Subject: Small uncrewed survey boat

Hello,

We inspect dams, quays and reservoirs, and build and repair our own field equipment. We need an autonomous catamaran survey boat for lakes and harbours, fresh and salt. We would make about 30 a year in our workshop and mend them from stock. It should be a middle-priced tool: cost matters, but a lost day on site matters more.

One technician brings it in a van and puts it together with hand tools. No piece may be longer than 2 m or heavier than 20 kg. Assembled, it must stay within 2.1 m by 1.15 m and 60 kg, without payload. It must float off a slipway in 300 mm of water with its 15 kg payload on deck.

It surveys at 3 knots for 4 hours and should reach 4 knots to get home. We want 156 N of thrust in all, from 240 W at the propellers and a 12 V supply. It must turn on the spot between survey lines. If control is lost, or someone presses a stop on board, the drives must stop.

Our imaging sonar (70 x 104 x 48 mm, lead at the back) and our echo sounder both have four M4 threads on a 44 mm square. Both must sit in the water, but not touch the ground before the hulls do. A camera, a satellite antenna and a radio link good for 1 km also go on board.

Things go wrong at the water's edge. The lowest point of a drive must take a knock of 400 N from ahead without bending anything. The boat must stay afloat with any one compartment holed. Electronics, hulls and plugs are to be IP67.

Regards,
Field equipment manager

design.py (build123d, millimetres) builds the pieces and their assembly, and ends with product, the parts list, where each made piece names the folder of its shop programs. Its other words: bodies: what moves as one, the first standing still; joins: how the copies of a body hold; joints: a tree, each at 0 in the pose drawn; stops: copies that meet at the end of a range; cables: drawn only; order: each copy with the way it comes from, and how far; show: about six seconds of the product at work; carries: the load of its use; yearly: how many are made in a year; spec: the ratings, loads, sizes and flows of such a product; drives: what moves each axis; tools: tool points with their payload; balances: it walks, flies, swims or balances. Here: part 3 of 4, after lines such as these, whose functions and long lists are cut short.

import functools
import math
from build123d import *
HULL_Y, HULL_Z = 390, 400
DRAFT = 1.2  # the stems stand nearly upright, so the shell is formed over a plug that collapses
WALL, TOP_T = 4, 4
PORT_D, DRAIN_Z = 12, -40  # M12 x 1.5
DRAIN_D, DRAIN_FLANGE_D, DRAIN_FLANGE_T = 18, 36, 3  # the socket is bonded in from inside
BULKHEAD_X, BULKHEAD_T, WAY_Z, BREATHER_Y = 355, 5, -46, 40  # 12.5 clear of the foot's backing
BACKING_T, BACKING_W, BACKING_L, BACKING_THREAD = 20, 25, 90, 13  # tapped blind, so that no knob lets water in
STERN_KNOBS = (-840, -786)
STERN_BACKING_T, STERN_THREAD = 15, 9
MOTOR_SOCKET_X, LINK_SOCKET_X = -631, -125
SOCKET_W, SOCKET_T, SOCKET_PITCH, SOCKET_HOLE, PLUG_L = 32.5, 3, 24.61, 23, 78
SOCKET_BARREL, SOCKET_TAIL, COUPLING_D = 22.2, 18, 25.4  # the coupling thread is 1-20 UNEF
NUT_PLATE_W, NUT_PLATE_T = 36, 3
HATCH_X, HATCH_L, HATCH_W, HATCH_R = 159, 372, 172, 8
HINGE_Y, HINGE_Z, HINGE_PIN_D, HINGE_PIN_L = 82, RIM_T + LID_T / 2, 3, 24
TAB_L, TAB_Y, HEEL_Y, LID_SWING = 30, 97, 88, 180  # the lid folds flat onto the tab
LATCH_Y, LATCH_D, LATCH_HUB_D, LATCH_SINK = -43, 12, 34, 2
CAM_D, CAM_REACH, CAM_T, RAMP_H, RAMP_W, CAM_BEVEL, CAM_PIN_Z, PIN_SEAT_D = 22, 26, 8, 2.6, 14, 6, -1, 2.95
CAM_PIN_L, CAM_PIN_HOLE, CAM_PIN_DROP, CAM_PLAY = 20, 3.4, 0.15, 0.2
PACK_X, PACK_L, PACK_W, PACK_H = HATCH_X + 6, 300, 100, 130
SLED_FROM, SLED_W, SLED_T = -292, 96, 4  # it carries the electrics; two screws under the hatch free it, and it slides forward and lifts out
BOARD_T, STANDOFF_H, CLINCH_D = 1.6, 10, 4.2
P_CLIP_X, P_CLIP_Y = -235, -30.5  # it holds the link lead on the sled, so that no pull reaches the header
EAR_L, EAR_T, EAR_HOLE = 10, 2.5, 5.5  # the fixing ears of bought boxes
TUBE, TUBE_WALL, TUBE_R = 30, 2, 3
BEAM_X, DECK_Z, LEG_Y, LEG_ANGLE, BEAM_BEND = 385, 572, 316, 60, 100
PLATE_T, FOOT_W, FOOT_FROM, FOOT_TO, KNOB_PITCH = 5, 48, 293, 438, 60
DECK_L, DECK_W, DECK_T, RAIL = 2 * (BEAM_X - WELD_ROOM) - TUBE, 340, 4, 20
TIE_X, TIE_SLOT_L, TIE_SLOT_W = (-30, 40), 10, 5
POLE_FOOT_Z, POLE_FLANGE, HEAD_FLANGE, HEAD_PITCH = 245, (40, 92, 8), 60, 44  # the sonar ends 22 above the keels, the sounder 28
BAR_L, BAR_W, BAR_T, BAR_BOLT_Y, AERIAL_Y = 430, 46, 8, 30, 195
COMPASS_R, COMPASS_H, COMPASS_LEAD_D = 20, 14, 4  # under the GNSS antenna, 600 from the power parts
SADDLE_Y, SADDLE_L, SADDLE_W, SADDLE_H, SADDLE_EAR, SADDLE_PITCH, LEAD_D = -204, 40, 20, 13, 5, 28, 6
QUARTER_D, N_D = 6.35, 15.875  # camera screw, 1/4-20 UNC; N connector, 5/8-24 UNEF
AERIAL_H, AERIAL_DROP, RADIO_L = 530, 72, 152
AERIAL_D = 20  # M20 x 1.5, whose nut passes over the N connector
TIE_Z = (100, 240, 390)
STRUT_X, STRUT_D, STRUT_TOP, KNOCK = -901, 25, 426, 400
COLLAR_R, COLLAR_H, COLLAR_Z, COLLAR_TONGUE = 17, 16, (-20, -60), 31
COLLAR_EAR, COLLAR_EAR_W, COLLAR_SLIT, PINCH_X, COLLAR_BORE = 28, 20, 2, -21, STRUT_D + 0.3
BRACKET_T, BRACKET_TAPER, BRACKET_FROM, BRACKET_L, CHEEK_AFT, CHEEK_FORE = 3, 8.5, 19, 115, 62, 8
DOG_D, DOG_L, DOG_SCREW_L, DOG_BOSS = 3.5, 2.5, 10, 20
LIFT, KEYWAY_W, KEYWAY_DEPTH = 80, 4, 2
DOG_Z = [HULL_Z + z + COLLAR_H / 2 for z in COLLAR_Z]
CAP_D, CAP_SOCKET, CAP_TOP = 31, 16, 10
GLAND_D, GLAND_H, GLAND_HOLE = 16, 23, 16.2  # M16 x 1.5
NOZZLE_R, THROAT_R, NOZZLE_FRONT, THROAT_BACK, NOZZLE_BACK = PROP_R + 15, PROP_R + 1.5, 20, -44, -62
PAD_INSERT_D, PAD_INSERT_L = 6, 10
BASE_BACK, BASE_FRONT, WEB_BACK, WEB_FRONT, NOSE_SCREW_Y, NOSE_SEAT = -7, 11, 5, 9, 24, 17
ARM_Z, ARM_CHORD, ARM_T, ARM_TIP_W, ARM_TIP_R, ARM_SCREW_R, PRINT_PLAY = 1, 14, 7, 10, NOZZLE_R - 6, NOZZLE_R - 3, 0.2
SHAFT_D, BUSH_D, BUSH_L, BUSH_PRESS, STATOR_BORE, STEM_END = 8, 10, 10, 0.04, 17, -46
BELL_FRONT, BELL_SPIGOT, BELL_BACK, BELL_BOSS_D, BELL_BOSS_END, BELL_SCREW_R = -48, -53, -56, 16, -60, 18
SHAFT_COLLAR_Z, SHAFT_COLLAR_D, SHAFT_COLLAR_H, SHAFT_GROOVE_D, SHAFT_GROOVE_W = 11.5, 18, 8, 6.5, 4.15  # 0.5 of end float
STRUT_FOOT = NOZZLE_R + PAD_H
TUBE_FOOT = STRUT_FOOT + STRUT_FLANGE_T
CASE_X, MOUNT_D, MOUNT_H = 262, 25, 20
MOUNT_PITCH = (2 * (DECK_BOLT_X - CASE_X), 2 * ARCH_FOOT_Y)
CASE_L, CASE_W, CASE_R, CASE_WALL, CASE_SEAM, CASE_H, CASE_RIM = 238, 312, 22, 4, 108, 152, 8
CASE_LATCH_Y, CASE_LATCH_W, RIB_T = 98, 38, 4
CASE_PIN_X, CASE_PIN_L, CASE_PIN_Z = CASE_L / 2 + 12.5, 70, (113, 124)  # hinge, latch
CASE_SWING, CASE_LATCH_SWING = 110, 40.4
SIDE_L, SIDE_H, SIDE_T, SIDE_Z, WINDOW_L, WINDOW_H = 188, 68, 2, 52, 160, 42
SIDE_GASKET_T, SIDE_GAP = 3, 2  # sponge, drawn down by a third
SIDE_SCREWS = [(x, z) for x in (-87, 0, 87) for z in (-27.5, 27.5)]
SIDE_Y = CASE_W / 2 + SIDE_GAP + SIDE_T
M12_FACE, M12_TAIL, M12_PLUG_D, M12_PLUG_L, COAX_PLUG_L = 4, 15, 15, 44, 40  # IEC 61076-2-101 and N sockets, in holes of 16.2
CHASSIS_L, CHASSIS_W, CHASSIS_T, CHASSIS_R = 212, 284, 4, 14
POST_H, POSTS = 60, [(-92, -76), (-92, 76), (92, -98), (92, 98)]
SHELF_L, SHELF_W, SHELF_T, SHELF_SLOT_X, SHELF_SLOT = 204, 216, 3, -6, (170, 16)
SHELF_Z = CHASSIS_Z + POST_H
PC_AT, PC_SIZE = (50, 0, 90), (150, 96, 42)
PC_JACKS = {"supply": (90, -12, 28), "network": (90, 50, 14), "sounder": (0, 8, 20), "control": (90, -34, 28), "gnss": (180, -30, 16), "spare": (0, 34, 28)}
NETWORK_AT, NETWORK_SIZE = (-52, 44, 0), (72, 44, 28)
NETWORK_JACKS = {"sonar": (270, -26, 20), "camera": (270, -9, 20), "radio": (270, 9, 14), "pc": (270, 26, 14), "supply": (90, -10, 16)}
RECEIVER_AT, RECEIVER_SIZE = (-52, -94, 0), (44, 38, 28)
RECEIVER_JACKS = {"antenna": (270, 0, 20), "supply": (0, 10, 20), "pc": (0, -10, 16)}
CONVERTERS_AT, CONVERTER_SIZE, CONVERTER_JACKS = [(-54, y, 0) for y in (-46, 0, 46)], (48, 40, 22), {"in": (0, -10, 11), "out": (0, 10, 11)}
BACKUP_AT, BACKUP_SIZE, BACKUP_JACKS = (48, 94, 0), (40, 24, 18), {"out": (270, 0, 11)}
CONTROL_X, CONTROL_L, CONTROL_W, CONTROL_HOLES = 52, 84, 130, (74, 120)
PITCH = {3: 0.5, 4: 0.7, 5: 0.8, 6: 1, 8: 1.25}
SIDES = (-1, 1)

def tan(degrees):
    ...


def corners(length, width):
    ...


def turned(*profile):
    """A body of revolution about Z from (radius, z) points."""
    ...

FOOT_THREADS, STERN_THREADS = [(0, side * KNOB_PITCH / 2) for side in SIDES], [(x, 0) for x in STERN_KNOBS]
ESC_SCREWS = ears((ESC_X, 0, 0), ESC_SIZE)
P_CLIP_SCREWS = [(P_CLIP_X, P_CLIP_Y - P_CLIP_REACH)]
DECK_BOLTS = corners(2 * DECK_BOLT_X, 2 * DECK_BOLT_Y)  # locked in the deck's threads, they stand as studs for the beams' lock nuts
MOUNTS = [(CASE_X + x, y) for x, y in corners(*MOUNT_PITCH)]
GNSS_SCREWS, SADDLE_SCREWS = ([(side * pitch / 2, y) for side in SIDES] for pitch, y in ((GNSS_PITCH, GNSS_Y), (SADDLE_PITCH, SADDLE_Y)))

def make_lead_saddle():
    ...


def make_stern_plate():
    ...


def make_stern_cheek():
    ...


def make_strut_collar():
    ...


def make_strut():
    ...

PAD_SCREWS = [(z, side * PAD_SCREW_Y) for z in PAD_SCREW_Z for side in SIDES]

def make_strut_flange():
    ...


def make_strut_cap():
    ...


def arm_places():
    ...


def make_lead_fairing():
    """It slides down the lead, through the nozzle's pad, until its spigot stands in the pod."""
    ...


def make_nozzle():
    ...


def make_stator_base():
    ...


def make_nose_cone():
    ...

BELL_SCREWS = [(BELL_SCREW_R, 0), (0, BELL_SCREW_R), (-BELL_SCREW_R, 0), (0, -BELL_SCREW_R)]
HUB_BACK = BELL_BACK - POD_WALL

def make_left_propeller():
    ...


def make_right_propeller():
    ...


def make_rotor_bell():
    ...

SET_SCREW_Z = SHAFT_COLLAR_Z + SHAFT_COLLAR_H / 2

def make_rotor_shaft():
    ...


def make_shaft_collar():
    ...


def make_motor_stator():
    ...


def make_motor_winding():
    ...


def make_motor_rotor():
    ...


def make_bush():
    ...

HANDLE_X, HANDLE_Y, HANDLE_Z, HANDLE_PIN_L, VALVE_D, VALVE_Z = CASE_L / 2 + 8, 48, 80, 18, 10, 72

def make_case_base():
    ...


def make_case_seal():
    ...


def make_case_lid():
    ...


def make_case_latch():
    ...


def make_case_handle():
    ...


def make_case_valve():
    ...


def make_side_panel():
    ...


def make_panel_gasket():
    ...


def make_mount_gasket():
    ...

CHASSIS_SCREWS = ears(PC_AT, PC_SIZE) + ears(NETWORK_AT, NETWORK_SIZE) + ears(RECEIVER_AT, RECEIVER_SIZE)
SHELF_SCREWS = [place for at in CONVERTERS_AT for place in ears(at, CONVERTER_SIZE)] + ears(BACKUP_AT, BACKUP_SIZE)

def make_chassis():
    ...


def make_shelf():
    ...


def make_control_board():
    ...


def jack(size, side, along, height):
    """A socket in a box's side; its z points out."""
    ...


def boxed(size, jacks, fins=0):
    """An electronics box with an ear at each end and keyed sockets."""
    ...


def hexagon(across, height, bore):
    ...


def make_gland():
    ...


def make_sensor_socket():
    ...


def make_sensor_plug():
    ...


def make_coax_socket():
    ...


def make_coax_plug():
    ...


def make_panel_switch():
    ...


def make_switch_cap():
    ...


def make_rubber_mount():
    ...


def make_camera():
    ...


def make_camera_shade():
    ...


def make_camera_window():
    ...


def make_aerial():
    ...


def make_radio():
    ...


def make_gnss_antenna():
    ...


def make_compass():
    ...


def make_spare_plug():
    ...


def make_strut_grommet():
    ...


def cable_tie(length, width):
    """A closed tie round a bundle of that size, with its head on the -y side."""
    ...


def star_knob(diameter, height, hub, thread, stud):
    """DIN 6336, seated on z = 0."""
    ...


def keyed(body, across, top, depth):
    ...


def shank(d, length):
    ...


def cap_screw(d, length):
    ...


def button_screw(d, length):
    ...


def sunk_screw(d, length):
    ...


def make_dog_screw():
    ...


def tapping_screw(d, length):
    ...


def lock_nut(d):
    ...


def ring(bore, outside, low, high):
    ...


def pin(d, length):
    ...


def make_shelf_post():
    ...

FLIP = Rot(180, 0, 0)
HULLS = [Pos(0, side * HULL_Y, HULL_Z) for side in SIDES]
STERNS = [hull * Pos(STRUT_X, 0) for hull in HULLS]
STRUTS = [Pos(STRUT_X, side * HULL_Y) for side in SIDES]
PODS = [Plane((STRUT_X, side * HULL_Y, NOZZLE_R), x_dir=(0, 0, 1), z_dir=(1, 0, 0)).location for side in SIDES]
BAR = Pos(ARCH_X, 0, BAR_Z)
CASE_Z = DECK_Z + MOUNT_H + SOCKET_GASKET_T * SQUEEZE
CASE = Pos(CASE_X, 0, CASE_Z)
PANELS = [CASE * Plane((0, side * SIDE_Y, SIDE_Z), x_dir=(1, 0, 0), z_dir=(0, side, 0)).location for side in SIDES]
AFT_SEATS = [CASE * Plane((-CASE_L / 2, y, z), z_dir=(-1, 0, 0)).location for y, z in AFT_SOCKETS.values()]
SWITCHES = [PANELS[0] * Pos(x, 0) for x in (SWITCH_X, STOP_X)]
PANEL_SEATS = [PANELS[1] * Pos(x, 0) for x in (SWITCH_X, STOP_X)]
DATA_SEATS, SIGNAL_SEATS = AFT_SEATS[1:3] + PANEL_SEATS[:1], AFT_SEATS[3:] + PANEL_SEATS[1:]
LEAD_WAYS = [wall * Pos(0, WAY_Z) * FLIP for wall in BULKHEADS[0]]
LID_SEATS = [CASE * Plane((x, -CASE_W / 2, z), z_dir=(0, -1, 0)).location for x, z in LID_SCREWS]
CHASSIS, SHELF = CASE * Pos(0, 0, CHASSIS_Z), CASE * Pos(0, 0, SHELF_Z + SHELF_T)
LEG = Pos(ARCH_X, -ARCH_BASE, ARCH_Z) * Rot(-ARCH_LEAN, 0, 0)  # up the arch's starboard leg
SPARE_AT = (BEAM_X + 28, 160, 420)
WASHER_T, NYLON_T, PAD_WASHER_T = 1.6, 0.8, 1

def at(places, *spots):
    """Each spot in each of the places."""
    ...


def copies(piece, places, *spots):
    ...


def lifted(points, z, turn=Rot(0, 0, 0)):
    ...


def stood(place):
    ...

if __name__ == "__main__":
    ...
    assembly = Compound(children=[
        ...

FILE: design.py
        *copies(lock_nut(6), [BAR], *[Pos(0, side * BAR_BOLT_Y, -TUBE) * FLIP for side in SIDES]),  # Bar nut
        BAR * Pos(0, 0, BAR_T) * make_camera(),  # Camera-1
        BAR * Pos(0, 0, BAR_T) * make_camera_shade(),  # Camera shade-1
        BAR * Pos(0, 0, BAR_T) * make_camera_window(),  # Camera window-1
        BAR * Pos(0, 0, -TUBE) * FLIP * cap_screw(QUARTER_D, 44.5),  # Camera screw-1
        BAR * Pos(0, AERIAL_Y, BAR_T) * make_aerial(),  # Radio antenna-1
        BAR * Pos(0, AERIAL_Y) * FLIP * hexagon(24, 5, AERIAL_D),  # Antenna nut-1
        BAR * Pos(0, AERIAL_Y, BAR_T - AERIAL_DROP) * make_radio(),  # Network radio-1
        BAR * Pos(0, 0, BAR_T) * make_gnss_antenna(),  # GNSS antenna-1
        BAR * make_compass(),  # Compass-1
        *copies(cap_screw(4, 30), [BAR], *lifted(GNSS_SCREWS, -COMPASS_H, FLIP)),  # Antenna screw
        BAR * Pos(0, 0, BAR_T) * make_lead_saddle(),  # Lead saddle-1
        *copies(button_screw(3, 12), [BAR], *lifted(SADDLE_SCREWS, BAR_T + SADDLE_EAR)),  # Saddle screw
        *copies(cable_tie(TUBE, TUBE + LEAD_D), [LEG], *[(0, -LEAD_D / 2, z) for z in TIE_Z]),  # Arch tie
        *copies(cable_tie(RAIL + DECK_T, RAIL + LEAD_D), [Pos(x, (RAIL - DECK_W - LEAD_D) / 2, DECK_Z - (RAIL + DECK_T) / 2) * Rot(0, 90, 0) for x in TIE_X]),  # Rail tie
        *copies(make_stern_plate(), [STERNS[0], STERNS[1] * Pos(0, 0, PLATE_T) * FLIP]),  # Stern plate
        *copies(make_stern_cheek(), STERNS, *[Rot(0, 0, side * BRACKET_TAPER) * Pos(BRACKET_FROM, side * (COLLAR_R + BRACKET_T / 2)) * Rot(90, 0, 0) * Pos(0, 0, -BRACKET_T / 2) for side in SIDES]),  # Stern cheek
        *copies(star_knob(32, 21, 12, 6, 16), HULLS, *[(x, 0, PLATE_T) for x in STERN_KNOBS]),  # Stern knob
        *copies(make_strut_collar(), STERNS, *[(0, 0, z) for z in COLLAR_Z]),  # Strut collar
        *copies(cap_screw(5, 20), STERNS, *[Pos(PINCH_X, -COLLAR_EAR_W / 2, z + COLLAR_H / 2) * Rot(90, 0, 0) for z in COLLAR_Z]),  # Pinch screw
        *copies(make_dog_screw(), STRUTS, *[Pos(0, KEYWAY_DEPTH - STRUT_D / 2 - 0.2, z) * Rot(90, 0, 0) for z in DOG_Z]),  # Dog screw
        *copies(make_strut(), STRUTS, (0, 0, TUBE_FOOT)),  # Strut
        *copies(make_strut_flange(), STRUTS, (0, 0, STRUT_FOOT)),  # Strut flange
        *copies(make_strut_grommet(), STRUTS, (0, 0, STRUT_FOOT)),  # Strut grommet
        *copies(make_strut_cap(), STRUTS, (0, 0, STRUT_TOP)),  # Strut cap
        *copies(make_gland(), at(STRUTS, (0, 0, STRUT_TOP + CAP_TOP)) + LEAD_WAYS),  # Gland
        *copies(cap_screw(5, 20), STRUTS, *lifted(PAD_SCREWS, TUBE_FOOT + PAD_WASHER_T)),  # Pad screw
        *copies(ring(5.3, 10, 0, PAD_WASHER_T), STRUTS, *lifted(PAD_SCREWS, TUBE_FOOT)),  # Pad washer
        *copies(ring(5, PAD_INSERT_D, -PAD_INSERT_L, 0), STRUTS, *lifted(PAD_SCREWS, STRUT_FOOT)),  # Pad insert
        *copies(make_nozzle(), PODS),  # Nozzle
        *copies(make_lead_fairing(), PODS),  # Lead fairing
        *copies(make_stator_base(), PODS),  # Stator base
        *copies(tapping_screw(2.9, 13), PODS, *[arm * Pos(ARM_SCREW_R, 0, ARM_Z) * Rot(0, 90, 0) for arm in arm_places()]),  # Arm screw
        *copies(make_nose_cone(), PODS),  # Nose cone
        *copies(ring(3, 4, -6, 0), PODS, *[(0, side * NOSE_SCREW_Y, BASE_FRONT) for side in SIDES]),  # Nose insert
        *copies(cap_screw(3, 12), PODS, *[(0, side * NOSE_SCREW_Y, NOSE_SEAT) for side in SIDES]),  # Nose screw
        *copies(make_bush(), PODS, (0, 0, WEB_FRONT), Pos(0, 0, STEM_END) * FLIP),  # Shaft bush
        *copies(make_motor_stator(), PODS),  # Motor stator
        *copies(make_motor_winding(), PODS),  # Motor winding
        *copies(make_motor_rotor(), PODS),  # Motor rotor
        *copies(make_rotor_bell(), PODS),  # Rotor bell
        *copies(make_rotor_shaft(), PODS),  # Rotor shaft
        *copies(ring(SHAFT_D, 14, 0, 1), PODS, (0, 0, SHAFT_COLLAR_Z - 1), (0, 0, BELL_FRONT)),  # Thrust washer
        *copies(make_shaft_collar(), PODS, (0, 0, SHAFT_COLLAR_Z)),  # Shaft collar
        *copies(keyed(turned(*shank(4, 5), (2, 0), (0, 0)), 2, 0, 2), PODS, Pos(SHAFT_GROOVE_D / 2 + 5, 0, SET_SCREW_Z) * Rot(0, 90, 0)),  # Set screw
        PODS[0] * make_right_propeller(),  # Right-hand propeller-1
        PODS[1] * make_left_propeller(),  # Left-hand propeller-1
        *copies(button_screw(3, 8), PODS, *lifted(BELL_SCREWS, HUB_BACK, FLIP)),  # Propeller screw
        *copies(make_rubber_mount(), lifted(MOUNTS, DECK_Z)),  # Rubber mount
        *copies(make_mount_gasket(), lifted(MOUNTS, DECK_Z + MOUNT_H)),  # Mount gasket
        *copies(lock_nut(6), lifted(MOUNTS, DECK_Z - DECK_T, FLIP)),  # Mount nut
        *copies(button_screw(6, 16), [CHASSIS], *corners(*MOUNT_PITCH)),  # Mount screw
        CASE * make_case_base(),  # Case base-1
        CASE * make_case_lid(),  # Case lid-1
        CASE * make_case_seal(),  # Case seal-1
        *copies(button_screw(3, 10), LID_SEATS),  # Lid screw
        *copies(lock_nut(3), LID_SEATS, Pos(0, 0, -CASE_WALL) * FLIP),  # Lid nut
        *copies(make_case_latch(), [CASE], *[(0, side * CASE_LATCH_Y) for side in SIDES]),  # Case latch
        *copies(pin(3, CASE_PIN_L), [CASE], *[Pos(way * CASE_PIN_X, side * CASE_LATCH_Y + CASE_PIN_L / 2, z) * Rot(90, 0, 0) for side in SIDES for way, z in zip(SIDES, CASE_PIN_Z)]),  # Case pin
        CASE * make_case_handle(),  # Case handle-1
        *copies(pin(3, HANDLE_PIN_L), [CASE], *[Pos(HANDLE_X, side * (HANDLE_Y - 2) + HANDLE_PIN_L / 2, HANDLE_Z) * Rot(90, 0, 0) for side in SIDES]),  # Handle pin
        CASE * Pos(CASE_L / 2, 0, VALVE_Z) * Rot(0, 90, 0) * make_case_valve(),  # Case valve-1
        *copies(make_side_panel(), PANELS, (0, 0, -SIDE_T)),  # Side panel
        *copies(make_panel_gasket(), PANELS, (0, 0, -SIDE_T - SIDE_GASKET_T)),  # Panel gasket
        *copies(button_screw(3, 16), PANELS, *SIDE_SCREWS),  # Panel screw
        *copies(lock_nut(3), PANELS, *lifted(SIDE_SCREWS, CASE_W / 2 - CASE_WALL - SIDE_Y, FLIP)),  # Panel nut
        SWITCHES[0] * make_panel_switch(),  # Main switch-1
        SWITCHES[0] * make_switch_cap(),  # Main switch cap-1
        SWITCHES[1] * make_panel_switch(),  # Stop button-1

        SWITCHES[1] * make_switch_cap(),  # Stop button cap-1
        AFT_SEATS[0] * make_coax_socket(),  # Coax socket-1
        AFT_SEATS[0] * make_coax_plug(),  # Coax plug-1
        *copies(make_sensor_socket(), DATA_SEATS),  # Data socket
        *copies(make_sensor_plug(), DATA_SEATS),  # Data plug
        *copies(make_sensor_socket(), SIGNAL_SEATS),  # Signal socket
        *copies(make_sensor_plug(), SIGNAL_SEATS),  # Signal plug
        *copies(hexagon(20, 4, GLAND_D), at(LEAD_WAYS, Pos(0, 0, -BULKHEAD_T) * FLIP) + at(SWITCHES + PANEL_SEATS, Pos(0, 0, -SIDE_T) * FLIP) + at(AFT_SEATS, Pos(0, 0, -CASE_WALL) * FLIP)),  # Gland nut
        CASE * Pos(0, 0, CASE_WALL) * make_chassis(),  # Chassis-1
        *copies(make_shelf_post(), [CHASSIS], *POSTS),  # Shelf post
        *copies(sunk_screw(4, 10), [CASE], *lifted(POSTS, CASE_WALL, FLIP)),  # Post screw
        CASE * Pos(0, 0, SHELF_Z) * make_shelf(),  # Shelf-1
        *copies(cap_screw(4, 10), [SHELF], *POSTS),  # Shelf screw
        CHASSIS * stood(PC_AT) * boxed(PC_SIZE, PC_JACKS, 17),  # Computer-1
        CHASSIS * stood(NETWORK_AT) * boxed(NETWORK_SIZE, NETWORK_JACKS),  # Network switch-1
        CHASSIS * stood(RECEIVER_AT) * boxed(RECEIVER_SIZE, RECEIVER_JACKS),  # GNSS receiver-1
        SHELF * stood(CONVERTERS_AT[0]) * boxed(CONVERTER_SIZE, CONVERTER_JACKS, 5),  # Converter 5 V-1
        SHELF * stood(CONVERTERS_AT[1]) * boxed(CONVERTER_SIZE, CONVERTER_JACKS, 5),  # Converter 12 V-1
        SHELF * stood(CONVERTERS_AT[2]) * boxed(CONVERTER_SIZE, CONVERTER_JACKS, 5),  # Converter 24 V-1
        SHELF * stood(BACKUP_AT) * boxed(BACKUP_SIZE, BACKUP_JACKS),  # Backup radio-1
        *copies(button_screw(3, 6), at([CHASSIS], *lifted(CHASSIS_SCREWS, EAR_T)) + at([SHELF], *lifted(SHELF_SCREWS, EAR_T))),  # Box screw
        SHELF * Pos(CONTROL_X, 0, STANDOFF_H - SHELF_T) * make_control_board(),  # Control board-1
        Pos(*SPARE_AT) * make_spare_plug(),  # Spare plug-1
    ])


def named(piece, *numbers):
    return [f"{piece}-{n}" for n in numbers]


def of(piece, side, each=1):
    """The copies of a piece on one side: 0 starboard, 1 port."""
    return named(piece, *range(side * each + 1, (side + 1) * each + 1))


def every(piece, count):
    return of(piece, 0, count)


def joined(how, host, *guests):
    return [[guest, host, how] for group in guests for guest in group]


def put(names, way=None, travel=40):
    step = {"put": [names] if isinstance(names, str) else names}
    return {**step, "from": list(way), "travel": travel} if way else step


def group(name, *steps):
    return {"group": name, "steps": list(steps)}


def thread(d, start, end, male=False, pitch=None):
    return {"male": male, "d": d, "pitch": pitch or PITCH[d], "from": list(start), "to": list(end)}


def tapped(d, places, top, bottom):
    return [thread(d, (x, y, top), (x, y, bottom)) for x, y in places]


def fine(d, top, bottom, male=False, pitch=1.5):
    return [thread(d, (0, 0, top), (0, 0, bottom), male, pitch)]


def made(name, material, finish, **more):
    return {name: {"folder": name.lower().replace(" ", "_").replace("-", "_"), "material": material, "finish": finish, **more}}


def bought(name, sold_as, material, finish, grams, **more):
    return {name: {"bought": sold_as, "material": material, "finish": finish, "grams": grams, **more}}


def standard(sizes):
    return {name: {"bought": size, "material": STEEL, "finish": "stainless steel"} for name, size in sizes.items()}


def sealing(lengths):
    """For holes that lead into a hull or the case."""
    sold_as = "sealing button head screw M3 x {}, O-ring under the head, stainless"
    return {name: {"bought": sold_as.format(length), "material": STEEL, "finish": "stainless steel", "threads": [thread(3, (0, 0, 0), (0, 0, -length), True)]} for name, length in lengths.items()}


SHEET, SECTION, BILLET, STEEL, ACETAL = "aluminium 5052-H32", "aluminium 6063-T6", "aluminium 6061-T6", "stainless steel 316", "acetal (POM)"
YELLOW, ORANGE, WHITE, BLACK, FRAME_GREY, DRIVE_BLACK = "#f7c600 plastic", "#f9a200 plastic", "white plastic", "black plastic", "#2b3137 paint", "black paint"
CASE_NAME = "protector case 1400, IP67, with its panel windows milled"
CAMERA_NAME = "HD bullet camera, 24 V PoE 5 W, IP67, on a swivel stand"
MOTOR_NAME = "frameless brushless outrunner motor 5030, 140 KV, 12 V 120 W, 17 A continuous in water, potted for flooded use"
SWITCH_NAME, STOP_NAME = "sealed latching push switch 16 mm, 12 V 10 A", "sealed latching stop button 16 mm, 1 NC, 3 A"
MOTOR_INSERT, LINK_INSERT = "MIL-DTL-5015 16-10, 3 pins size 12, 23 A, IP67", "MIL-DTL-5015 16-9, 4 pins: two size 12, 23 A, two size 16, 13 A, IP67"
SOCKET_THREAD, PLUG_THREAD = fine(COUPLING_D, 15, 6, True, 1.27), fine(COUPLING_D, 6, 15, pitch=1.27)
M12_SOCKET_THREADS, M12_PLUG_THREAD = fine(GLAND_D, 0, -M12_TAIL, True) + fine(12, M12_FACE, -5, pitch=1), fine(12, M12_FACE + 1, -5, True, 1)
HEAD_THREADS = tapped(4, corners(HEAD_PITCH, HEAD_PITCH), 0, -10)

pieces = {
    **made("Hull shell", "ASA", YELLOW),
    **made("Hull top", "ASA", YELLOW),
    **made("Bulkhead", "ASA", WHITE),
    **made("Bow bulkhead", "ASA", WHITE),
    **made("Side foam", "foam", "light grey foam"),  # rigid closed-cell foam
    **made("Buoyancy block", "foam", "light grey foam"),  # rigid closed-cell foam
    **made("Foot backing", STEEL, "stainless steel", threads=tapped(8, FOOT_THREADS, 0, -BACKING_THREAD)),
    **made("Stern backing", STEEL, "stainless steel", threads=tapped(6, STERN_THREADS, STERN_BACKING_T, STERN_BACKING_T - STERN_THREAD)),
    **made("Tray bearer", "ASA", WHITE),
    **made("Tray", SHEET, "aluminium"),
    **made("Sled", SHEET, "aluminium", threads=tapped(3, ESC_SCREWS, SLED_T, 0) + tapped(4, P_CLIP_SCREWS, SLED_T, 0)),
    **made("Sled clip", "PA12", BLACK),
    **made("Pack stop", SHEET, "aluminium"),
    **made("Power board", "FR4", "green"),
    **made("Hatch frame", "ASA", WHITE),
    **made("Hatch gasket", "foam", "black rubber"),  # closed-cell EPDM sponge
    **made("Hatch lid", "ASA", WHITE),
    **made("Lid rib", "ASA", WHITE),
    **made("Latch spindle", STEEL, "stainless steel"),
    **made("Latch wing", "PA12", WHITE),
    **made("Latch cam", "PA12", WHITE),
    **made("Socket plinth", "ASA", BLACK),
    **made("Nut plate", STEEL, "stainless steel", threads=tapped(3, corners(SOCKET_PITCH, SOCKET_PITCH), NUT_PLATE_T, 0)),
    **made("Socket gasket", "rubber EPDM", "black rubber"),
    **made("Crossbeam", SECTION, FRAME_GREY),
    **made("Foot", SHEET, FRAME_GREY),
    **made("Deck lug", SHEET, FRAME_GREY),
    **made("Deck plate", SHEET, FRAME_GREY, threads=tapped(6, DECK_BOLTS, DECK_T, 0)),
    **made("Side rail", SECTION, FRAME_GREY),
    **made("Pole flange", SHEET, FRAME_GREY),
    **made("Sounder pole", SECTION, DRIVE_BLACK),
    **made("Sonar pole", SECTION, "grey paint"),
    **made("Head flange", SHEET, FRAME_GREY),
    **made("Arch", SECTION, FRAME_GREY),
    **made("Arch foot", SHEET, FRAME_GREY),
    **made("Arch brace", SECTION, FRAME_GREY),
    **made("Top bar", SHEET, FRAME_GREY, threads=tapped(3, SADDLE_SCREWS, BAR_T, 0)),
    **made("Lead saddle", "PA12", WHITE),
    **made("Stern plate", SHEET, DRIVE_BLACK),
    **made("Stern cheek", SHEET, DRIVE_BLACK),
    **made("Strut collar", BILLET, DRIVE_BLACK, threads=[thread(5, (PINCH_X, COLLAR_SLIT / 2, COLLAR_H / 2), (PINCH_X, COLLAR_EAR_W / 2, COLLAR_H / 2)), thread(5, (0, -DOG_BOSS, COLLAR_H / 2), (0, -COLLAR_BORE / 2, COLLAR_H / 2))]),
    **made("Strut", BILLET, "black anodised"),
    **made("Strut flange", SHEET, "black anodised"),
    **made("Strut cap", BILLET, "black anodised", threads=fine(GLAND_D, CAP_TOP, 0)),
    **made("Nozzle", "PA12", BLACK),
    **made("Lead fairing", "PA12", BLACK),
    **made("Stator base", "PA12", BLACK),
    **made("Nose cone", "PA12", BLACK),
    **made("Right-hand propeller", "PA12", BLACK),
    **made("Left-hand propeller", "PA12", BLACK),
    **made("Rotor bell", STEEL, "stainless steel", threads=tapped(3, BELL_SCREWS, BELL_BACK, BELL_FRONT)),
    **made("Rotor shaft", STEEL, "stainless steel"),
    **made("Shaft collar", STEEL, "stainless steel", threads=[thread(4, (SHAFT_COLLAR_D / 2, 0, SHAFT_COLLAR_H / 2), (SHAFT_D / 2, 0, SHAFT_COLLAR_H / 2))]),
    **made("Side panel", STEEL, "stainless steel"),
    **made("Panel gasket", "foam", "black rubber"),  # closed-cell EPDM sponge
    **made("Mount gasket", "rubber EPDM", "black rubber"),
    **made("Chassis", SHEET, "aluminium", threads=tapped(3, CHASSIS_SCREWS, CHASSIS_T, 0)),
    **made("Shelf", SHEET, "aluminium", threads=tapped(3, SHELF_SCREWS, SHELF_T, 0)),
    **made("Control board", "FR4", "green"),
    **bought("Vent", "membrane vent M12 x 1.5, IP68, with sealing ring", "PA6", BLACK, 3, threads=fine(PORT_D, 0, -11, True)),
    **bought("Drain plug", "vented drain plug M12 x 1.5 with membrane, IP68, with sealing ring", "PA6", BLACK, 3, threads=fine(PORT_D, 0, -11, True)),
    **bought("Drain socket", "flanged drain socket M12 x 1.5, flange 36, for bonding", "ASA", BLACK, 4, threads=fine(PORT_D, DRAIN_FLANGE_T, -WALL)),
    **bought("Port nut", "nylon locknut M12 x 1.5", "PA6", BLACK, 1.2, threads=fine(PORT_D, 0, 6)),
    **bought("Motor controller", "potted sensorless brushless controller 12 V 30 A, reversing, with current limit and stall cut-out", "aluminium", "black anodised", 160),
    **bought("Battery pack", "lithium-ion pack (LiFePO4) 12.8 V 40 Ah, with protection board, fuse and thermistor", "ABS", "#22324a plastic", 4500),
    **bought("Pack plug", "keyed battery plug XT60, 30 A, with hood", "PA6", YELLOW, 12),
    **bought("Pack strap", "hook-and-loop strap 25 x 600", "fabric", "black fabric", 14),
    **bought("Motor socket", f"square-flange socket, {MOTOR_INSERT}", "aluminium", "black anodised", 28, threads=SOCKET_THREAD),
    **bought("Motor plug", f"screw-locked cable plug, {MOTOR_INSERT}", "aluminium", "#2a2018 anodised", 55, threads=PLUG_THREAD),
    **bought("Link socket", f"square-flange socket, {LINK_INSERT}", "aluminium", "nickel", 28, threads=SOCKET_THREAD),
    **bought("Link plug", f"screw-locked cable plug, {LINK_INSERT}", "aluminium", "nickel", 55, threads=PLUG_THREAD),
    **bought("Foot knob", "star knob 40, M8x25 stainless stud, DIN 6336", "PA6-GF30", BLACK, 32, threads=[thread(8, (0, 0, 0), (0, 0, -25), True)]),
    **bought("Pole screw", "socket cap screw M6 x 20 with nylon locking patch, DIN 267-28, stainless", STEEL, "stainless steel", 6.6, threads=[thread(6, (0, 0, 0), (0, 0, -20), True)]),
    **bought("Arch knob", "star knob 32, M6x20 stainless stud, DIN 6336", "PA6-GF30", BLACK, 16, threads=[thread(6, (0, 0, 0), (0, 0, -20), True)]),
    **bought("Stern knob", "star knob 32, M6x16 stainless stud, DIN 6336", "PA6-GF30", BLACK, 16, threads=[thread(6, (0, 0, 0), (0, 0, -16), True)]),
    **bought("Deck washer", "large washer ISO7093 M6, 18 x 1.6, stainless", STEEL, "stainless steel", 2.8),
    **bought("Echo sounder", "single-beam echo sounder 235 kHz, 12 V 2 W", ACETAL, BLACK, 260, threads=HEAD_THREADS),
    **bought("Sonar head", "imaging sonar head, 24 V 8 W, Ethernet", "aluminium", "#1c3f8f anodised", 520, threads=HEAD_THREADS),
    **bought("Camera", CAMERA_NAME, "aluminium", DRIVE_BLACK, 620, threads=fine(QUARTER_D, 0, 11, pitch=1.27)),
    **bought("Camera shade", CAMERA_NAME, "aluminium", "#8d9298 paint", 90),
    **bought("Camera window", CAMERA_NAME, "glass", "#101820 glass", 18),
    **bought("Camera screw", "socket cap screw 1/4-20 UNC x 1 3/4, stainless", STEEL, "stainless steel", 11, threads=fine(QUARTER_D, 0, -44.5, True, 1.27)),
    **bought("Radio antenna", "glass-fibre omnidirectional antenna 5 GHz, 12 dBi, N socket", "glass fibre", "#8f9497 plastic", 380, threads=fine(AERIAL_D, 0, -13, True) + fine(N_D, 10 - AERIAL_DROP, -AERIAL_DROP, True, 1.058)),
    **bought("Antenna nut", "stainless locknut M20 x 1.5", STEEL, "stainless steel", 8, threads=fine(AERIAL_D, 0, 5)),
    **bought("Network radio", "outdoor 5 GHz network radio, N plug, 24 V PoE 6 W", "ASA", WHITE, 180, threads=fine(N_D, 10, 0, pitch=1.058)),
    **bought("GNSS antenna", "low GNSS antenna 56 x 15 with lead, two M4, IP67", "ASA", BLACK, 110, threads=tapped(4, GNSS_SCREWS, 0, 10)),
    **bought("Arch tie", "cable tie 4.8 x 200, nylon, 220 N", "PA6", WHITE, 1.2, flexible=True),
    **bought("Rail tie", "cable tie 4.8 x 200, nylon, 220 N", "PA6", WHITE, 1, flexible=True),
    **bought("Pole tie", "cable tie 4.8 x 200, nylon, 220 N", "PA6", WHITE, 1.2, flexible=True),
    **bought("Gland", "domed nylon gland M16 x 1.5, long thread, cable 5 to 8 mm, IP68, with sealing ring", "PA6", BLACK, 7, threads=fine(GLAND_D, 0, -10, True)),
    **bought("Sounder grommet", "slit sleeved push-in grommet, hole 18, grip 4, cable 8, sleeve 15", "rubber EPDM", "black rubber", 4.5),
    **bought("Strut grommet", "flanged rubber bush, bore 8, neck 12 x 5, flange 16 x 5", "rubber EPDM", "black rubber", 1.2),
    **bought("Lead clip", "nylon P-clip 6 mm, 10 wide, M4, black", "PA6", BLACK, 0.65, flexible=True),
    **bought("Coax socket", "N bulkhead socket with SMA pigtail, IP68, with sealing ring", "brass", "nickel", 35, threads=fine(GLAND_D, 0, -M12_TAIL, True) + fine(N_D, 15, 6, True, 1.058)),
    **bought("Coax plug", "N cable plug, IP68", "brass", "nickel", 28, threads=fine(N_D, 6, 15, pitch=1.058)),
    **bought("Data socket", "circular connector M12 X, 8 pins, panel, front mount, IP68, with sealing ring and RJ45 pigtail", "brass", "nickel", 21, threads=M12_SOCKET_THREADS),
    **bought("Data plug", "moulded circular cable plug M12 X, 8 pins, straight, IP68", "TPU", BLACK, 16, threads=M12_PLUG_THREAD),
    **bought("Signal socket", "circular connector M12 A, 8 pins, panel, front mount, 30 V, 2 A, IP68, with sealing ring and pigtail", "brass", "nickel", 21, threads=M12_SOCKET_THREADS),
    **bought("Signal plug", "moulded circular cable plug M12 A, 8 pins, straight, 30 V, 2 A, IP68", "TPU", BLACK, 16, threads=M12_PLUG_THREAD),
    **bought("Arch spacer", "plain spacer tube 10 x 6.6 x 5.5, stainless", STEEL, "stainless steel", 1.9),
    **bought("Dog screw", "dog-point set screw ISO 4028, M5 x 10, stainless", STEEL, "stainless steel", 1, threads=[thread(5, (0, 0, DOG_SCREW_L), (0, 0, DOG_L), True)]),
    **bought("Key pin", "half-length grooved pin ISO 8745, 4 x 16, stainless", STEEL, "stainless steel", 1.5),
    **bought("Arch sleeve", "plain spacer tube 10 x 6.6 x 28, aluminium", "aluminium", "aluminium", 3.4),
    **bought("Gland nut", "nylon locknut M16 x 1.5", "PA6", BLACK, 1.3, threads=fine(GLAND_D, 0, 4)),
    **bought("Shaft bush", "flanged plain bush 8 x 10 x 10, flange 15, plastic that does not swell, for use under water", "filled pps with solid lubricant", "dark grey plastic", 0.65),
    **bought("Thrust washer", "shim ring 8 x 14 x 1, stainless, DIN 988", STEEL, "stainless steel", 0.8),
    **bought("Motor stator", MOTOR_NAME, "electrical steel", "#3c5a46 paint", 245),
    **bought("Motor winding", MOTOR_NAME, "copper", "copper", 115),
    **bought("Motor rotor", MOTOR_NAME, "steel", "black epoxy paint", 185),
    **bought("Rubber mount", "rubber buffer mount 25 x 20 M6, stainless stud 18 mm and tapped hole", "steel and chloroprene", "black rubber", 28, threads=[thread(6, (0, 0, 0), (0, 0, -18), True), thread(6, (0, 0, MOUNT_H), (0, 0, MOUNT_H - 8))]),
    **bought("Case base", CASE_NAME, "PP", ORANGE, 900, threads=[thread(VALVE_D, (CASE_L / 2, 0, VALVE_Z), (CASE_L / 2 - CASE_WALL, 0, VALVE_Z), pitch=1)]),
    **bought("Case lid", CASE_NAME, "PP", ORANGE, 600),
    **bought("Case seal", CASE_NAME, "rubber EPDM", "black rubber", 15),
    **bought("Case latch", CASE_NAME, "ABS", BLACK, 30),
    **bought("Case handle", CASE_NAME, "PP", BLACK, 55),
    **bought("Case valve", CASE_NAME, "ABS", BLACK, 5, threads=fine(VALVE_D, 0, -CASE_WALL - 2, True, 1)),
    **bought("Case pin", CASE_NAME, STEEL, "stainless steel", 3.9),
    **bought("Handle pin", CASE_NAME, STEEL, "stainless steel", 1),
    **bought("Main switch", SWITCH_NAME, "PA6", BLACK, 16, threads=fine(GLAND_D, 0, -9, True)),
    **bought("Main switch cap", SWITCH_NAME, "PA6", BLACK, 2),
    **bought("Stop button", STOP_NAME, "PA6", BLACK, 16, threads=fine(GLAND_D, 0, -9, True)),
    **bought("Stop button cap", STOP_NAME, "PA6", "red plastic", 2),
    **bought("Shelf post", "brass spacer pillar M4 x 60, tapped at both ends", "brass", "brass", 20, threads=[thread(4, (0, 0, 0), (0, 0, 10)), thread(4, (0, 0, POST_H), (0, 0, POST_H - 10))]),
    **bought("Computer", "fanless embedded PC, 12 V 12 W", "aluminium", "dark grey anodised", 900),
    **bought("Network switch", "5-port Ethernet switch with passive PoE, 24 V 2 W", "steel", "#24405e paint", 180),
    **bought("GNSS receiver", "differential GNSS receiver, 5 V 1 W", "aluminium", "aluminium", 90),
    **bought("Converter 5 V", "potted DC-DC converter, 9-18 V to 5 V 3 A", "aluminium", "aluminium", 80),
    **bought("Converter 12 V", "potted DC-DC converter, 9-18 V to 12 V 3 A", "aluminium", "aluminium", 85),
    **bought("Converter 24 V", "potted DC-DC converter, 9-18 V to 24 V 1.5 A", "aluminium", "aluminium", 85),
    **bought("Backup radio", "2.4 GHz control receiver, 5 V 0.3 W", "ABS", BLACK, 15),
    **bought("Compass", "potted tilt-compensated compass with lead, I2C, 5 V, IP67", "ASA", BLACK, 25),
    **bought("Spare plug", "capped payload plug M12, 8 pins, IP68", "PA6", BLACK, 24),
    **sealing({"Socket screw": 12, "Plinth screw": 20, "Panel screw": 16, "Lid screw": 10}),
    **bought("Hinge pin", "half-length grooved pin ISO 8745, 3 x 24, stainless", STEEL, "stainless steel", 1.3),
    **bought("Cam pin", "centre-grooved pin ISO 8742, 3 x 20, stainless", STEEL, "stainless steel", 1.1),
    **standard({  # machine screws without a lock nut go in with medium thread locker
        "Sled screw": "ISO4762 M4x16", "Tray screw": "ISO4762 M4x12", "Standoff": "STANDOFF M3x10", "Board screw": "ISO7380 M3x6", "Controller screw": "ISO7380 M3x6", "Clip screw": "ISO7380 M4x6", "Lug nut": "CLINCH M6",
        "Deck bolt": "ISO7380 M6x25", "Frame washer": "ISO7089 M6", "Beam nut": "ISO7040 M6", "Arch bolt": "ISO7380 M6x20", "Deck nut": "CLINCH M6", "Lid nut": "ISO10511 M3", "Arch nut": "ISO7040 M6", "Head screw": "ISO4762 M4x12",
        "Bar bolt": "ISO7380 M6x50", "Bar nut": "ISO7040 M6", "Antenna screw": "ISO4762 M4x30", "Saddle screw": "ISO7380 M3x12", "Pinch screw": "ISO4762 M5x20", "Pad screw": "ISO4762 M5x20",
        "Arm screw": "TAPPING 2.9x13", "Nose screw": "ISO4762 M3x12", "Set screw": "ISO4026 M4x5", "Propeller screw": "ISO7380 M3x8", "Mount nut": "ISO7040 M6",
        "Mount screw": "ISO7380 M6x16", "Panel nut": "ISO10511 M3", "Post screw": "ISO10642 M4x10", "Shelf screw": "ISO4762 M4x10", "Box screw": "ISO7380 M3x6",
    }),
    "Pad washer": {"bought": "NYLON M5"},  # under water they part the stainless screws from the coated aluminium
    "Head washer": {"bought": "NYLON M4"},
    "Bearer insert": {"bought": "INSERT M4x8"},
    "Pad insert": {"bought": "INSERT M5x10"},
    "Nose insert": {"bought": "INSERT M3x6"},
    "Latch O-ring": {"bought": "ORING 9.5x1.5", "material": "rubber EPDM"},
}

SIDE_NAMES, END_NAMES = ("starboard", "port"), ("aft", "fore")
PROPELLERS = ("Right-hand propeller-1", "Left-hand propeller-1")
ABOVE, BELOW, AHEAD, ASTERN, PORT, STARBOARD = (0, 0, 1), (0, 0, -1), (1, 0, 0), (-1, 0, 0), (0, 1, 0), (0, -1, 0)
LATCH_SWING = [-round(math.degrees(CAM_PLAY / (CAM_D / 2)), 1), 90 + round(math.degrees(CAM_PLAY / math.sqrt(CAM_REACH**2 - CAM_D**2 / 4)), 1)]
bodies, joins, joints, stops, drives, order = {"boat": []}, [], [], [], [], []

for s, (name, side) in enumerate(zip(SIDE_NAMES, SIDES)):
    n, y = s + 1, side * HULL_Y
    outboard, rotor, lid, latch, walls = f"{name} outboard", f"{name} rotor", f"{name} lid", f"{name} lock", [f"Bulkhead-{n}", f"Bow bulkhead-{n}"]
    bodies[outboard] = [
        *(f"{piece}-{n}" for piece in ("Strut", "Strut flange", "Strut grommet", "Strut cap", "Gland", "Nozzle", "Lead fairing", "Stator base", "Nose cone", "Motor stator", "Motor winding")),
        *(copy for piece in ("Pad screw", "Pad washer", "Pad insert", "Arm screw") for copy in of(piece, s, 4)), *(copy for piece in ("Nose insert", "Nose screw", "Shaft bush") for copy in of(piece, s, 2)),
    ]
    bodies[rotor] = [PROPELLERS[s], *(f"{piece}-{n}" for piece in ("Motor rotor", "Rotor bell", "Rotor shaft", "Shaft collar", "Set screw")), *of("Thrust washer", s, 2), *of("Propeller screw", s, 4)]
    bodies[lid] = [f"Hatch lid-{n}", *of("Lid rib", s, 2)]
    bodies[latch] = [f"{piece}-{n}" for piece in ("Latch spindle", "Latch O-ring", "Latch cam", "Latch wing")] + of("Cam pin", s, 2)
    joints += [
        {"name": f"{name} lift", "type": "slide", "on": "boat", "moves": outboard, "at": [STRUT_X, y, DOG_Z[1]], "axis": [0, 0, 1], "range": [0, LIFT], "holds_by": [f"Strut collar-{2 * n - 1}", f"Strut-{n}"]},
        {"name": f"{name} propeller", "type": "hinge", "on": outboard, "moves": rotor, "at": [STRUT_X, y, NOZZLE_R], "axis": [1, 0, 0]},
        {"name": f"{name} hatch", "type": "hinge", "on": "boat", "moves": lid, "at": [HATCH_X, y + HINGE_Y, HULL_Z + HINGE_Z], "axis": [-1, 0, 0], "range": [0, LID_SWING], "after": {f"{name} latch": 90}, "holds_by": "hand"},
        {"name": f"{name} latch", "type": "hinge", "on": lid, "moves": latch, "at": [HATCH_X, y + LATCH_Y, HULL_Z], "axis": [0, 0, 1], "range": LATCH_SWING, "holds_by": [f"Latch O-ring-{n}", f"Hatch lid-{n}"]},
    ]
    stops += [{"joint": f"{name} lift", "at": end, "between": [f"Strut-{n}", dog]} for end, dog in zip((0, LIFT), of("Dog screw", s, 2))]
    stops.append({"joint": f"{name} hatch", "at": LID_SWING, "between": [f"Hatch lid-{n}", f"Hatch frame-{n}"]})
    stops += [{"joint": f"{name} latch", "at": end, "between": [f"Latch cam-{n}", f"Lid rib-{2 * n - 1}"]} for end in LATCH_SWING]
    drives.append({"joint": f"{name} propeller", "by": [f"Motor stator-{n}", f"Motor rotor-{n}"], "rated": 1.15, "peak": 1.5, "speed": 8400})  # 0.068 N m an ampere, at 17 and 22 A
    joins += [
        *joined("glue", f"Hull shell-{n}", of("Hull top", s), walls, of("Tray bearer", s, 3), of("Drain socket", s)),  # methacrylate adhesive
        # While it cures, backings and nut plates hang on their own waxed screws, the hatch frame on a plug in the opening, and the bearers on the tray.
        *joined("glue", f"Hull top-{n}", walls, of("Side foam", s, 2), of("Foot backing", s, 2), of("Stern backing", s), of("Nut plate", s, 2), of("Socket plinth", s), of("Hatch frame", s)),
        *[[block, wall, "glue"] for block, wall in zip(of("Buoyancy block", s, 2), walls)],
        *joined("press", f"Stern backing-{n}", of("Key pin", s)),
        *joined("press", f"Sled-{n}", of("Standoff", s, 4)),
        *[[insert, f"Tray bearer-{3 * s + k // 2 + 1}", "press"] for k, insert in enumerate(of("Bearer insert", s, 6))],  # all inserts are knurled and set hot
        *joined("press", f"Battery pack-{n}", of("Pack plug", s)),  # its sprung contacts grip, and it pulls out by hand
        *joined("tie", f"Battery pack-{n}", of("Pack strap", s, 2)),  # the straps close by hook and loop
        *joined("tie", f"Tray-{n}", of("Pack strap", s, 2)),
        *joined("glue", f"Hatch frame-{n}", of("Hatch gasket", s)),
        *joined("glue", f"Hatch lid-{n}", of("Lid rib", s, 2)),
        *joined("press", f"Hatch frame-{n}", of("Hinge pin", s, 2)),
        *joined("press", f"Latch spindle-{n}", of("Cam pin", s, 2)),
        *joined("weld", f"Crossbeam-{n}", of("Foot", s, 2), of("Deck lug", s)),  # all welds are TIG
        *joined("weld", f"Side rail-{n}", ["Deck plate-1"]),
        *joined("weld", ("Sounder pole-1", "Sonar pole-1")[s], of("Pole flange", s), of("Head flange", s)),
        *joined("weld", f"Arch foot-{n}", ["Arch-1"], of("Arch brace", s)),
        *joined("weld", "Arch-1", of("Arch brace", s)),
        *joined("press", f"Deck lug-{n}", of("Lug nut", s, 2)),
        *[join for cheek in of("Stern cheek", s, 2) for join in joined("weld", cheek, of("Stern plate", s), of("Strut collar", s, 2))],  # the collars are welded on a mandrel
        *joined("weld", f"Strut-{n}", of("Strut flange", s)),
        *joined("glue", f"Strut-{n}", of("Strut cap", s)),
        *joined("press", f"Nozzle-{n}", of("Pad insert", s, 4)),
        *joined("press", f"Stator base-{n}", of("Nose insert", s, 2), of("Shaft bush", s, 2)),
        *joined("glue", f"Stator base-{n}", of("Motor stator", s)),
        *joined("glue", f"Rotor bell-{n}", of("Motor rotor", s)),
        *joined("press", f"Rotor bell-{n}", of("Rotor shaft", s)),  # knurled under its head
    ]
    order += [
        group(f"{name} sled", put(f"Sled-{n}"), put(of("Standoff", s, 4), BELOW), put(of("Power board", s) + of("Motor controller", s) + of("Lead clip", s), ABOVE), put(of("Board screw", s, 4) + of("Controller screw", s, 2) + of("Clip screw", s), ABOVE)),
        group(
            f"{name} top", put(f"Hull top-{n}"), put(of("Foot backing", s, 2) + of("Stern backing", s) + of("Nut plate", s, 2), BELOW), put(of("Socket plinth", s) + of("Hatch frame", s) + of("Key pin", s), ABOVE),
            put(f"Hatch gasket-{n}", ABOVE), put(f"Hatch lid-{n}", ABOVE), put(of("Lid rib", s, 2), BELOW, 50), *[put(dowel, way) for dowel, way in zip(of("Hinge pin", s, 2), (ASTERN, AHEAD))],
            group(f"{name} spindle", put(f"Latch spindle-{n}"), put(f"Latch O-ring-{n}", BELOW), put(f"Latch wing-{n}", ABOVE), put(f"Cam pin-{2 * n}", AHEAD, 50)),
            put(f"@{name} spindle", ABOVE), put(f"Latch cam-{n}", BELOW), put(f"Cam pin-{2 * n - 1}", AHEAD, 24), put(of("Side foam", s, 2), BELOW),
            put(named("Socket gasket", n, n + 2), ABOVE), put(of("Motor socket", s) + of("Link socket", s), ABOVE), put(of("Socket screw", s, 4) + of("Plinth screw", s, 4), ABOVE),
        ),
        group(f"{name} stern bulkhead", put(walls[0]), put([f"Vent-{n}", f"Gland-{n + 2}"], AHEAD), put([f"Port nut-{n}", f"Gland nut-{n}"], ASTERN)),
        group(f"{name} bow bulkhead", put(walls[1]), put(f"Vent-{n + 2}", ASTERN), put(f"Port nut-{n + 2}", AHEAD)),
        group(
            f"{name} tray", put(f"Tray-{n}"), *[group(f"{name} bearer {k}", put(f"Tray bearer-{3 * s + k}"), put(of("Bearer insert", 3 * s + k - 1, 2), ABOVE)) for k in (1, 2, 3)],
            *[put(f"@{name} bearer {k}", BELOW) for k in (1, 2, 3)], put([f"Sled clip-{n}", f"Pack stop-{2 * n}"], ABOVE), put(of("Sled screw", 2 * s, 2) + of("Tray screw", s, 2), ABOVE),
        ),
        group(
            f"{name} hull", put(f"Hull shell-{n}"), put(f"Drain socket-{n}", (0, -1, tan(DRAFT)), 20), put(f"Drain plug-{n}", (0, 1, -tan(DRAFT))),
            put(f"@{name} tray", ABOVE, 240), put(f"@{name} stern bulkhead", ABOVE, 240), put(f"@{name} bow bulkhead", ABOVE, 240),
            *[{"put": [block], "path": [[way * 12, 0, 0], [0, 0, 240]]} for block, way in zip(of("Buoyancy block", s, 2), SIDES)],
            {"put": [f"@{name} sled"], "path": [[PACK_L - 5, 0, 0], [0, 0, 240]]}, put(f"Pack stop-{2 * n - 1}", ABOVE, 240), put(of("Sled screw", 2 * s + 1, 2), ABOVE, 240), put(f"Battery pack-{n}", ABOVE, 240),
            {"put": of("Pack strap", s, 2), "in_place": "wound"}, put(f"Pack plug-{n}", ABOVE, 100), put(f"@{name} top", ABOVE, 190),
        ),
        group(f"{END_NAMES[s]} beam", put(f"Crossbeam-{n}"), put(of("Foot", s, 2), BELOW), put(f"Deck lug-{n}", (-side, 0, 0)), put(of("Lug nut", s, 2), ABOVE)),
        group(f"{END_NAMES[s]} pole", put(("Sounder pole-1", "Sonar pole-1")[s]), put(f"Pole flange-{n}", ABOVE), put(f"Head flange-{n}", BELOW), put(("Echo sounder-1", "Sonar head-1")[s], BELOW), put(of("Head washer", s, 4), ABOVE, 20), put(of("Head screw", s, 4), ABOVE, 20)),
        group(
            f"{name} rotor", put(f"Rotor bell-{n}"), put(f"Rotor shaft-{n}", ASTERN, 80), put(f"Motor rotor-{n}", AHEAD, 70), put(f"Thrust washer-{2 * n}", AHEAD, 70),
            put(PROPELLERS[s], ASTERN, 50), put(of("Propeller screw", s, 4), ASTERN),
        ),
        group(
            f"{name} motor", put(f"Stator base-{n}"), put(of("Nose insert", s, 2) + [f"Shaft bush-{2 * n - 1}"], AHEAD), put(of("Motor stator", s) + of("Motor winding", s), ASTERN, 50), put(f"Shaft bush-{2 * n}", ASTERN),
            put(f"@{name} rotor", ASTERN, 70), put(f"Thrust washer-{2 * n - 1}", AHEAD), put(f"Shaft collar-{n}", AHEAD), put(f"Set screw-{n}", ABOVE, 10), put(f"Nose cone-{n}", AHEAD), put(of("Nose screw", s, 2), AHEAD),
        ),
        group(f"{name} strut", put(f"Strut-{n}"), put(f"Strut flange-{n}", BELOW)),
        group(f"{name} bracket", put(f"Stern plate-{n}"), put(of("Stern cheek", s, 2), BELOW), put(of("Strut collar", s, 2), BELOW, 70)),
        group(
            f"{name} drive", put(f"Nozzle-{n}"), put(of("Pad insert", s, 4), ABOVE), put(f"@{name} motor", AHEAD, 80),
            *[put(screw, tuple(round(v, 4) for v in (PODS[s] * arm).x_axis.direction), 20) for screw, arm in zip(of("Arm screw", s, 4), arm_places())],
            put(f"Lead fairing-{n}", ABOVE, 90), put(f"Strut grommet-{n}", ABOVE), put(f"@{name} strut", ABOVE), put(of("Pad washer", s, 4), ABOVE), put(of("Pad screw", s, 4), ABOVE), put(f"@{name} bracket", ABOVE, 100),
            put(of("Dog screw", s, 2) + of("Pinch screw", s, 2), STARBOARD), put(f"Strut cap-{n}", ABOVE), put(f"Gland-{n}", ABOVE),
        ),
    ]

bodies["case lid"] = ["Case lid-1", "Case seal-1", *every("Case pin", 4), *every("Lid screw", 2), *every("Lid nut", 2)]
catches = {f"{name} case latch": f"Case latch-{n}" for n, name in enumerate(SIDE_NAMES, 1)}
joints.append({
    "name": "case lid", "type": "hinge", "on": "boat", "moves": "case lid", "at": [CASE_X - CASE_PIN_X, 0, CASE_Z + CASE_PIN_Z[0]], "axis": [0, -1, 0],
    "range": [0, CASE_SWING], "after": dict.fromkeys(catches, CASE_LATCH_SWING),
})
stops.append({"joint": "case lid", "at": CASE_SWING, "between": ["Case lid-1", "Case base-1"]})
for (name, latch), side in zip(catches.items(), SIDES):
    bodies[name] = [latch]
    joints.append({
        "name": name, "type": "hinge", "on": "case lid", "moves": name, "at": [CASE_X + CASE_PIN_X, side * CASE_LATCH_Y, CASE_Z + CASE_PIN_Z[1]], "axis": [0, -1, 0],
        "range": [0, CASE_LATCH_SWING], "holds_by": [latch, "Case base-1"],
    })
    stops.append({"joint": name, "at": CASE_LATCH_SWING, "between": [latch, "Case lid-1"]})

bodies["spare plug"] = ["Spare plug-1"]  # it dangles on its lead
joints.append({"name": "spare lead", "type": "ball", "on": "boat", "moves": "spare plug", "at": list(SPARE_AT), "axis": [0, 0, 1], "slack": True})
joins += [
    *joined("press", "Shelf-1", named("Standoff", 9, 10, 11, 12)),
    *joined("press", "Case lid-1", every("Case pin", 4)),
    *joined("press", "Case handle-1", every("Handle pin", 2)),
    *joined("press", "Deck plate-1", every("Deck nut", 2)),
    *joined("tie", "Sonar pole-1", every("Pole tie", 2)),
    *joined("tie", "Arch-1", every("Arch tie", 3)),
    *joined("tie", "Side rail-1", every("Rail tie", 2)),
]
order += [
    group(
        "deck", put("Deck plate-1"), put(every("Side rail", 2), BELOW), put(every("Deck nut", 2), BELOW), put(every("Arch spacer", 2), ABOVE), put(every("Deck washer", 6), ABOVE),
        put(every("Deck bolt", 4) + every("Arch bolt", 2), ABOVE), put(every("Arch nut", 2), BELOW), put(every("Rubber mount", 4), ABOVE), put(every("Mount nut", 4), BELOW),
    ),
    group(
        "arch", put("Arch-1"), put(every("Arch foot", 2), BELOW), put(every("Arch brace", 2), (1, 0, 1)), put("Top bar-1", ABOVE), put(every("Arch sleeve", 3), BELOW), put(every("Bar bolt", 2), ABOVE, 60), put(every("Bar nut", 2), BELOW),
        put(["Camera-1", "Camera shade-1", "Camera window-1"], ABOVE), put("Camera screw-1", BELOW, 60), put("Radio antenna-1", ABOVE, 100), put("Antenna nut-1", BELOW, 90), put("Network radio-1", BELOW),
        put(["GNSS antenna-1", "Lead saddle-1"], ABOVE), put("Compass-1", BELOW, 20), put(every("Antenna screw", 2), BELOW, 35), put(every("Saddle screw", 2), ABOVE),
    ),
    group("chassis", put("Chassis-1"), put(every("Shelf post", 4), ABOVE), put(every("Post screw", 4), BELOW), put(["Computer-1", "Network switch-1", "GNSS receiver-1"], ABOVE, 70), put(every("Box screw", 6), ABOVE, 70)),
    group(
        "shelf", put("Shelf-1"), put(named("Standoff", 9, 10, 11, 12), BELOW), put(["Converter 5 V-1", "Converter 12 V-1", "Converter 24 V-1", "Backup radio-1", "Control board-1"], ABOVE),
        put(named("Box screw", *range(7, 15)) + named("Board screw", 9, 10, 11, 12), ABOVE),
    ),
    put("@deck"), put("@aft beam", BELOW), put("@fore beam", BELOW), put(of("Frame washer", 0, 4), BELOW), put(every("Beam nut", 4), BELOW),
    put("@starboard hull", BELOW, 100), put("@port hull", BELOW, 100), put(every("Foot knob", 8), ABOVE),
    put("@aft pole", BELOW), put("@fore pole", BELOW), put(of("Frame washer", 1, 4), BELOW), put(every("Pole screw", 4), BELOW), put("Sounder grommet-1", ABOVE),
    {"put": ["@starboard drive"], "path": [[0, 0, 10], [-200, 0, 0]]}, {"put": ["@port drive"], "path": [[0, 0, 10], [-200, 0, 0]]}, put(every("Stern knob", 4), ABOVE),
    {"put": ["@arch"], "path": [[-30, 0, 0], [0, 0, 40]]}, put(every("Arch knob", 2), ABOVE), put(every("Mount gasket", 4), ABOVE),
    put(["Case base-1", "Case handle-1", *every("Handle pin", 2)], ABOVE), put("Case valve-1", AHEAD),
    put("@chassis", ABOVE, 120), put(every("Mount screw", 4), ABOVE, 120),
    put(["Coax socket-1", *every("Data socket", 2), *every("Signal socket", 2)], ASTERN), put(named("Gland nut", *range(7, 12)), AHEAD, 14),
]

for s, (way, back) in enumerate(((STARBOARD, PORT), (PORT, STARBOARD))):
    fittings = [put(["Main switch-1", "Main switch cap-1"], way), put(["Stop button-1", "Stop button cap-1"], way)] if s == 0 else [put(["Data socket-3", "Signal socket-3"], way)]
    order += [
        group(
            f"{SIDE_NAMES[s]} panel", put(f"Side panel-{s + 1}"), *fittings, put(of("Gland nut", s + 1, 2), back), put(f"Socket gasket-{s + 5}", way), put(f"Link socket-{s + 3}", way),
            put(f"Nut plate-{s + 5}", back), put(of("Socket screw", s + 2, 4), way),
        ),
        put(f"Panel gasket-{s + 1}", way), put(f"@{SIDE_NAMES[s]} panel", way), put(of("Panel screw", s, 6), way), put(of("Panel nut", s, 6), back, 12), put(f"Link plug-{s + 3}", way),
    ]
order += [
    group("lid", put(["Case lid-1", "Case seal-1"]), put(every("Lid screw", 2), STARBOARD), put(every("Lid nut", 2), PORT, 12)),
    put("@shelf", ABOVE, 80), put(every("Shelf screw", 4), ABOVE, 60), put("@lid", ABOVE), put(every("Case latch", 2), AHEAD), put(of("Case pin", 0, 2), STARBOARD, 80), put(of("Case pin", 1, 2), PORT, 80),
    put(["Coax plug-1", *every("Data plug", 2), *every("Signal plug", 2)], ASTERN), put(["Data plug-3", "Signal plug-3"], PORT),
    put(every("Motor plug", 2) + every("Link plug", 2), ABOVE), {"put": every("Arch tie", 3) + every("Rail tie", 2) + every("Pole tie", 2), "in_place": "tied"}, put("Spare plug-1", AHEAD),
]


def lead(d, finish, *way_points, bend=0, starts_on="boat", ends_on="boat"):
    """A cable along straight runs, rounded at each corner to bend, and to 3.2 d at least. starts_on carries its first run."""
    points = [Vector(p) for p in way_points]
    runs = [b - a for a, b in zip(points, points[1:])]
    room = [run.length / (1 if k in (0, len(runs) - 1) else 2) for k, run in enumerate(runs)]
    marks = [(points[0], runs[0])]
    for k, (before, after) in enumerate(zip(runs, runs[1:])):
        back = min(max(bend, 3.2 * d) * tan(before.get_angle(after) / 2), room[k], room[k + 1])
        marks += [(points[k + 1] - before.normalized() * back, before), (points[k + 1] + after.normalized() * back, after)]
    marks.append((points[-1], runs[-1]))
    marks = [marks[0]] + [b for a, b in zip(marks, marks[1:]) if (b[0] - a[0]).length > 0.5]
    on = [starts_on] * 2 + ["boat"] * (len(marks) - 3) + [ends_on]
    return {"d": d, "finish": finish, "through": [[body, [round(v, 1) for v in p], [round(v, 3) for v in way.normalized()]] for body, (p, way) in zip(on, marks)]}


def spots(place, *points):
    return [(place * Pos(*point)).position for point in points]


def out(place, *heights):
    """Points along the axis of a socket, plug or gland."""
    return spots(place, *[(0, 0, z) for z in heights])


def jacks(floor, place, size, sockets):
    return {name: floor * stood(place) * jack(size, *spot) for name, spot in sockets.items()}


def headers(board, plugs):
    return {name: board * Pos(x, y, BOARD_T) for name, (x, y) in plugs.items()}


# Supply: in each hull a 12.8 V 40 Ah pack feeds its varnished power board (thin-wall lead, 2 x 2.5 mm2), which gives two rails:
#   drive, 12.8 V, 12 A at 4 knots or 78 N of thrust, 20 A peak: 25 A fuse, 30 A relay, motor controller (30 A), thin-wall 3 x 2.5 mm2 through the motor socket (size 12 contacts, 23 A, for wire to 3.3 mm2) to the motor.
#   The motor then carries 15 A of its rated 17; the controller is set to allow 17 A, 22 A for two seconds, and cuts out when the propeller stalls;
#   feed, 12.8 V 5 A: 5 A fuse, link socket, grey link cable (feed and return 1.5 mm2 on the size 12 contacts, relay coil and throttle 0.75 mm2) to the control board.
# The packs hold 1024 Wh. With 43 W for the case they last 4.8 h at the survey speed of 3 knots, with a fifth left, and 3 h at full speed.
# Control board: a diode in each feed keeps one pack from charging the other; behind the main switch it supplies
#   5 V 0.5 A (its own regulator): controller chip, RS-232 driver, backup radio, compass;  5 V 3 A converter: GNSS receiver;
#   12 V 3 A converter: computer, and from it the echo sounder and the spare payload lead;  24 V 1.5 A converter: network switch,
#   and from it, over Ethernet, the network radio, the camera and the sonar head.
# Stop: the button and an arming transistor lie in series in the lead to both relay coils, so both drives lose their supply while the computer runs on.
#   The chip arms them on command with the stick centred, and drops them on command over either radio, when both links are lost, or when its watchdog resets it.
# Signals: the control board sends each motor controller a servo pulse; the motors are sensorless and have no brake. The computer (RS-232) and the
#   backup radio give it speed and turn, the compass on the arch the heading. GNSS antenna: red coax to the receiver, serial lead to the computer.
# Every lead from outside ends in a plug on the case; pigtails run from the sockets to the boxes.
DARK, RED, GREY, PALE = "black rubber", "#c8141e plastic", "#b9c0c4 plastic", "white plastic"
HEADER_H, XT60_H, LOOP_Z, SLACK = 9, 15, 612, 90
# Both leads that leave the sled have a service loop, so that it comes forward and out through the hatch with its fuses, still plugged in.
MOTOR_LOOP = [(-341, 0, -115), (-170, 0, -115), (-170, 0, WAY_Z)]
LINK_LOOP = [(-320, P_CLIP_Y, -70), (-175, P_CLIP_Y, -70), (LINK_SOCKET_X, 0, -70)]
COIL_X, COIL_R, COIL_TURNS, COIL_RISE = -185, 112, 5, 9
computer, network, receiver = jacks(CHASSIS, PC_AT, PC_SIZE, PC_JACKS), jacks(CHASSIS, NETWORK_AT, NETWORK_SIZE, NETWORK_JACKS), jacks(CHASSIS, RECEIVER_AT, RECEIVER_SIZE, RECEIVER_JACKS)
converters = [jacks(SHELF, place, CONVERTER_SIZE, CONVERTER_JACKS) for place in CONVERTERS_AT]
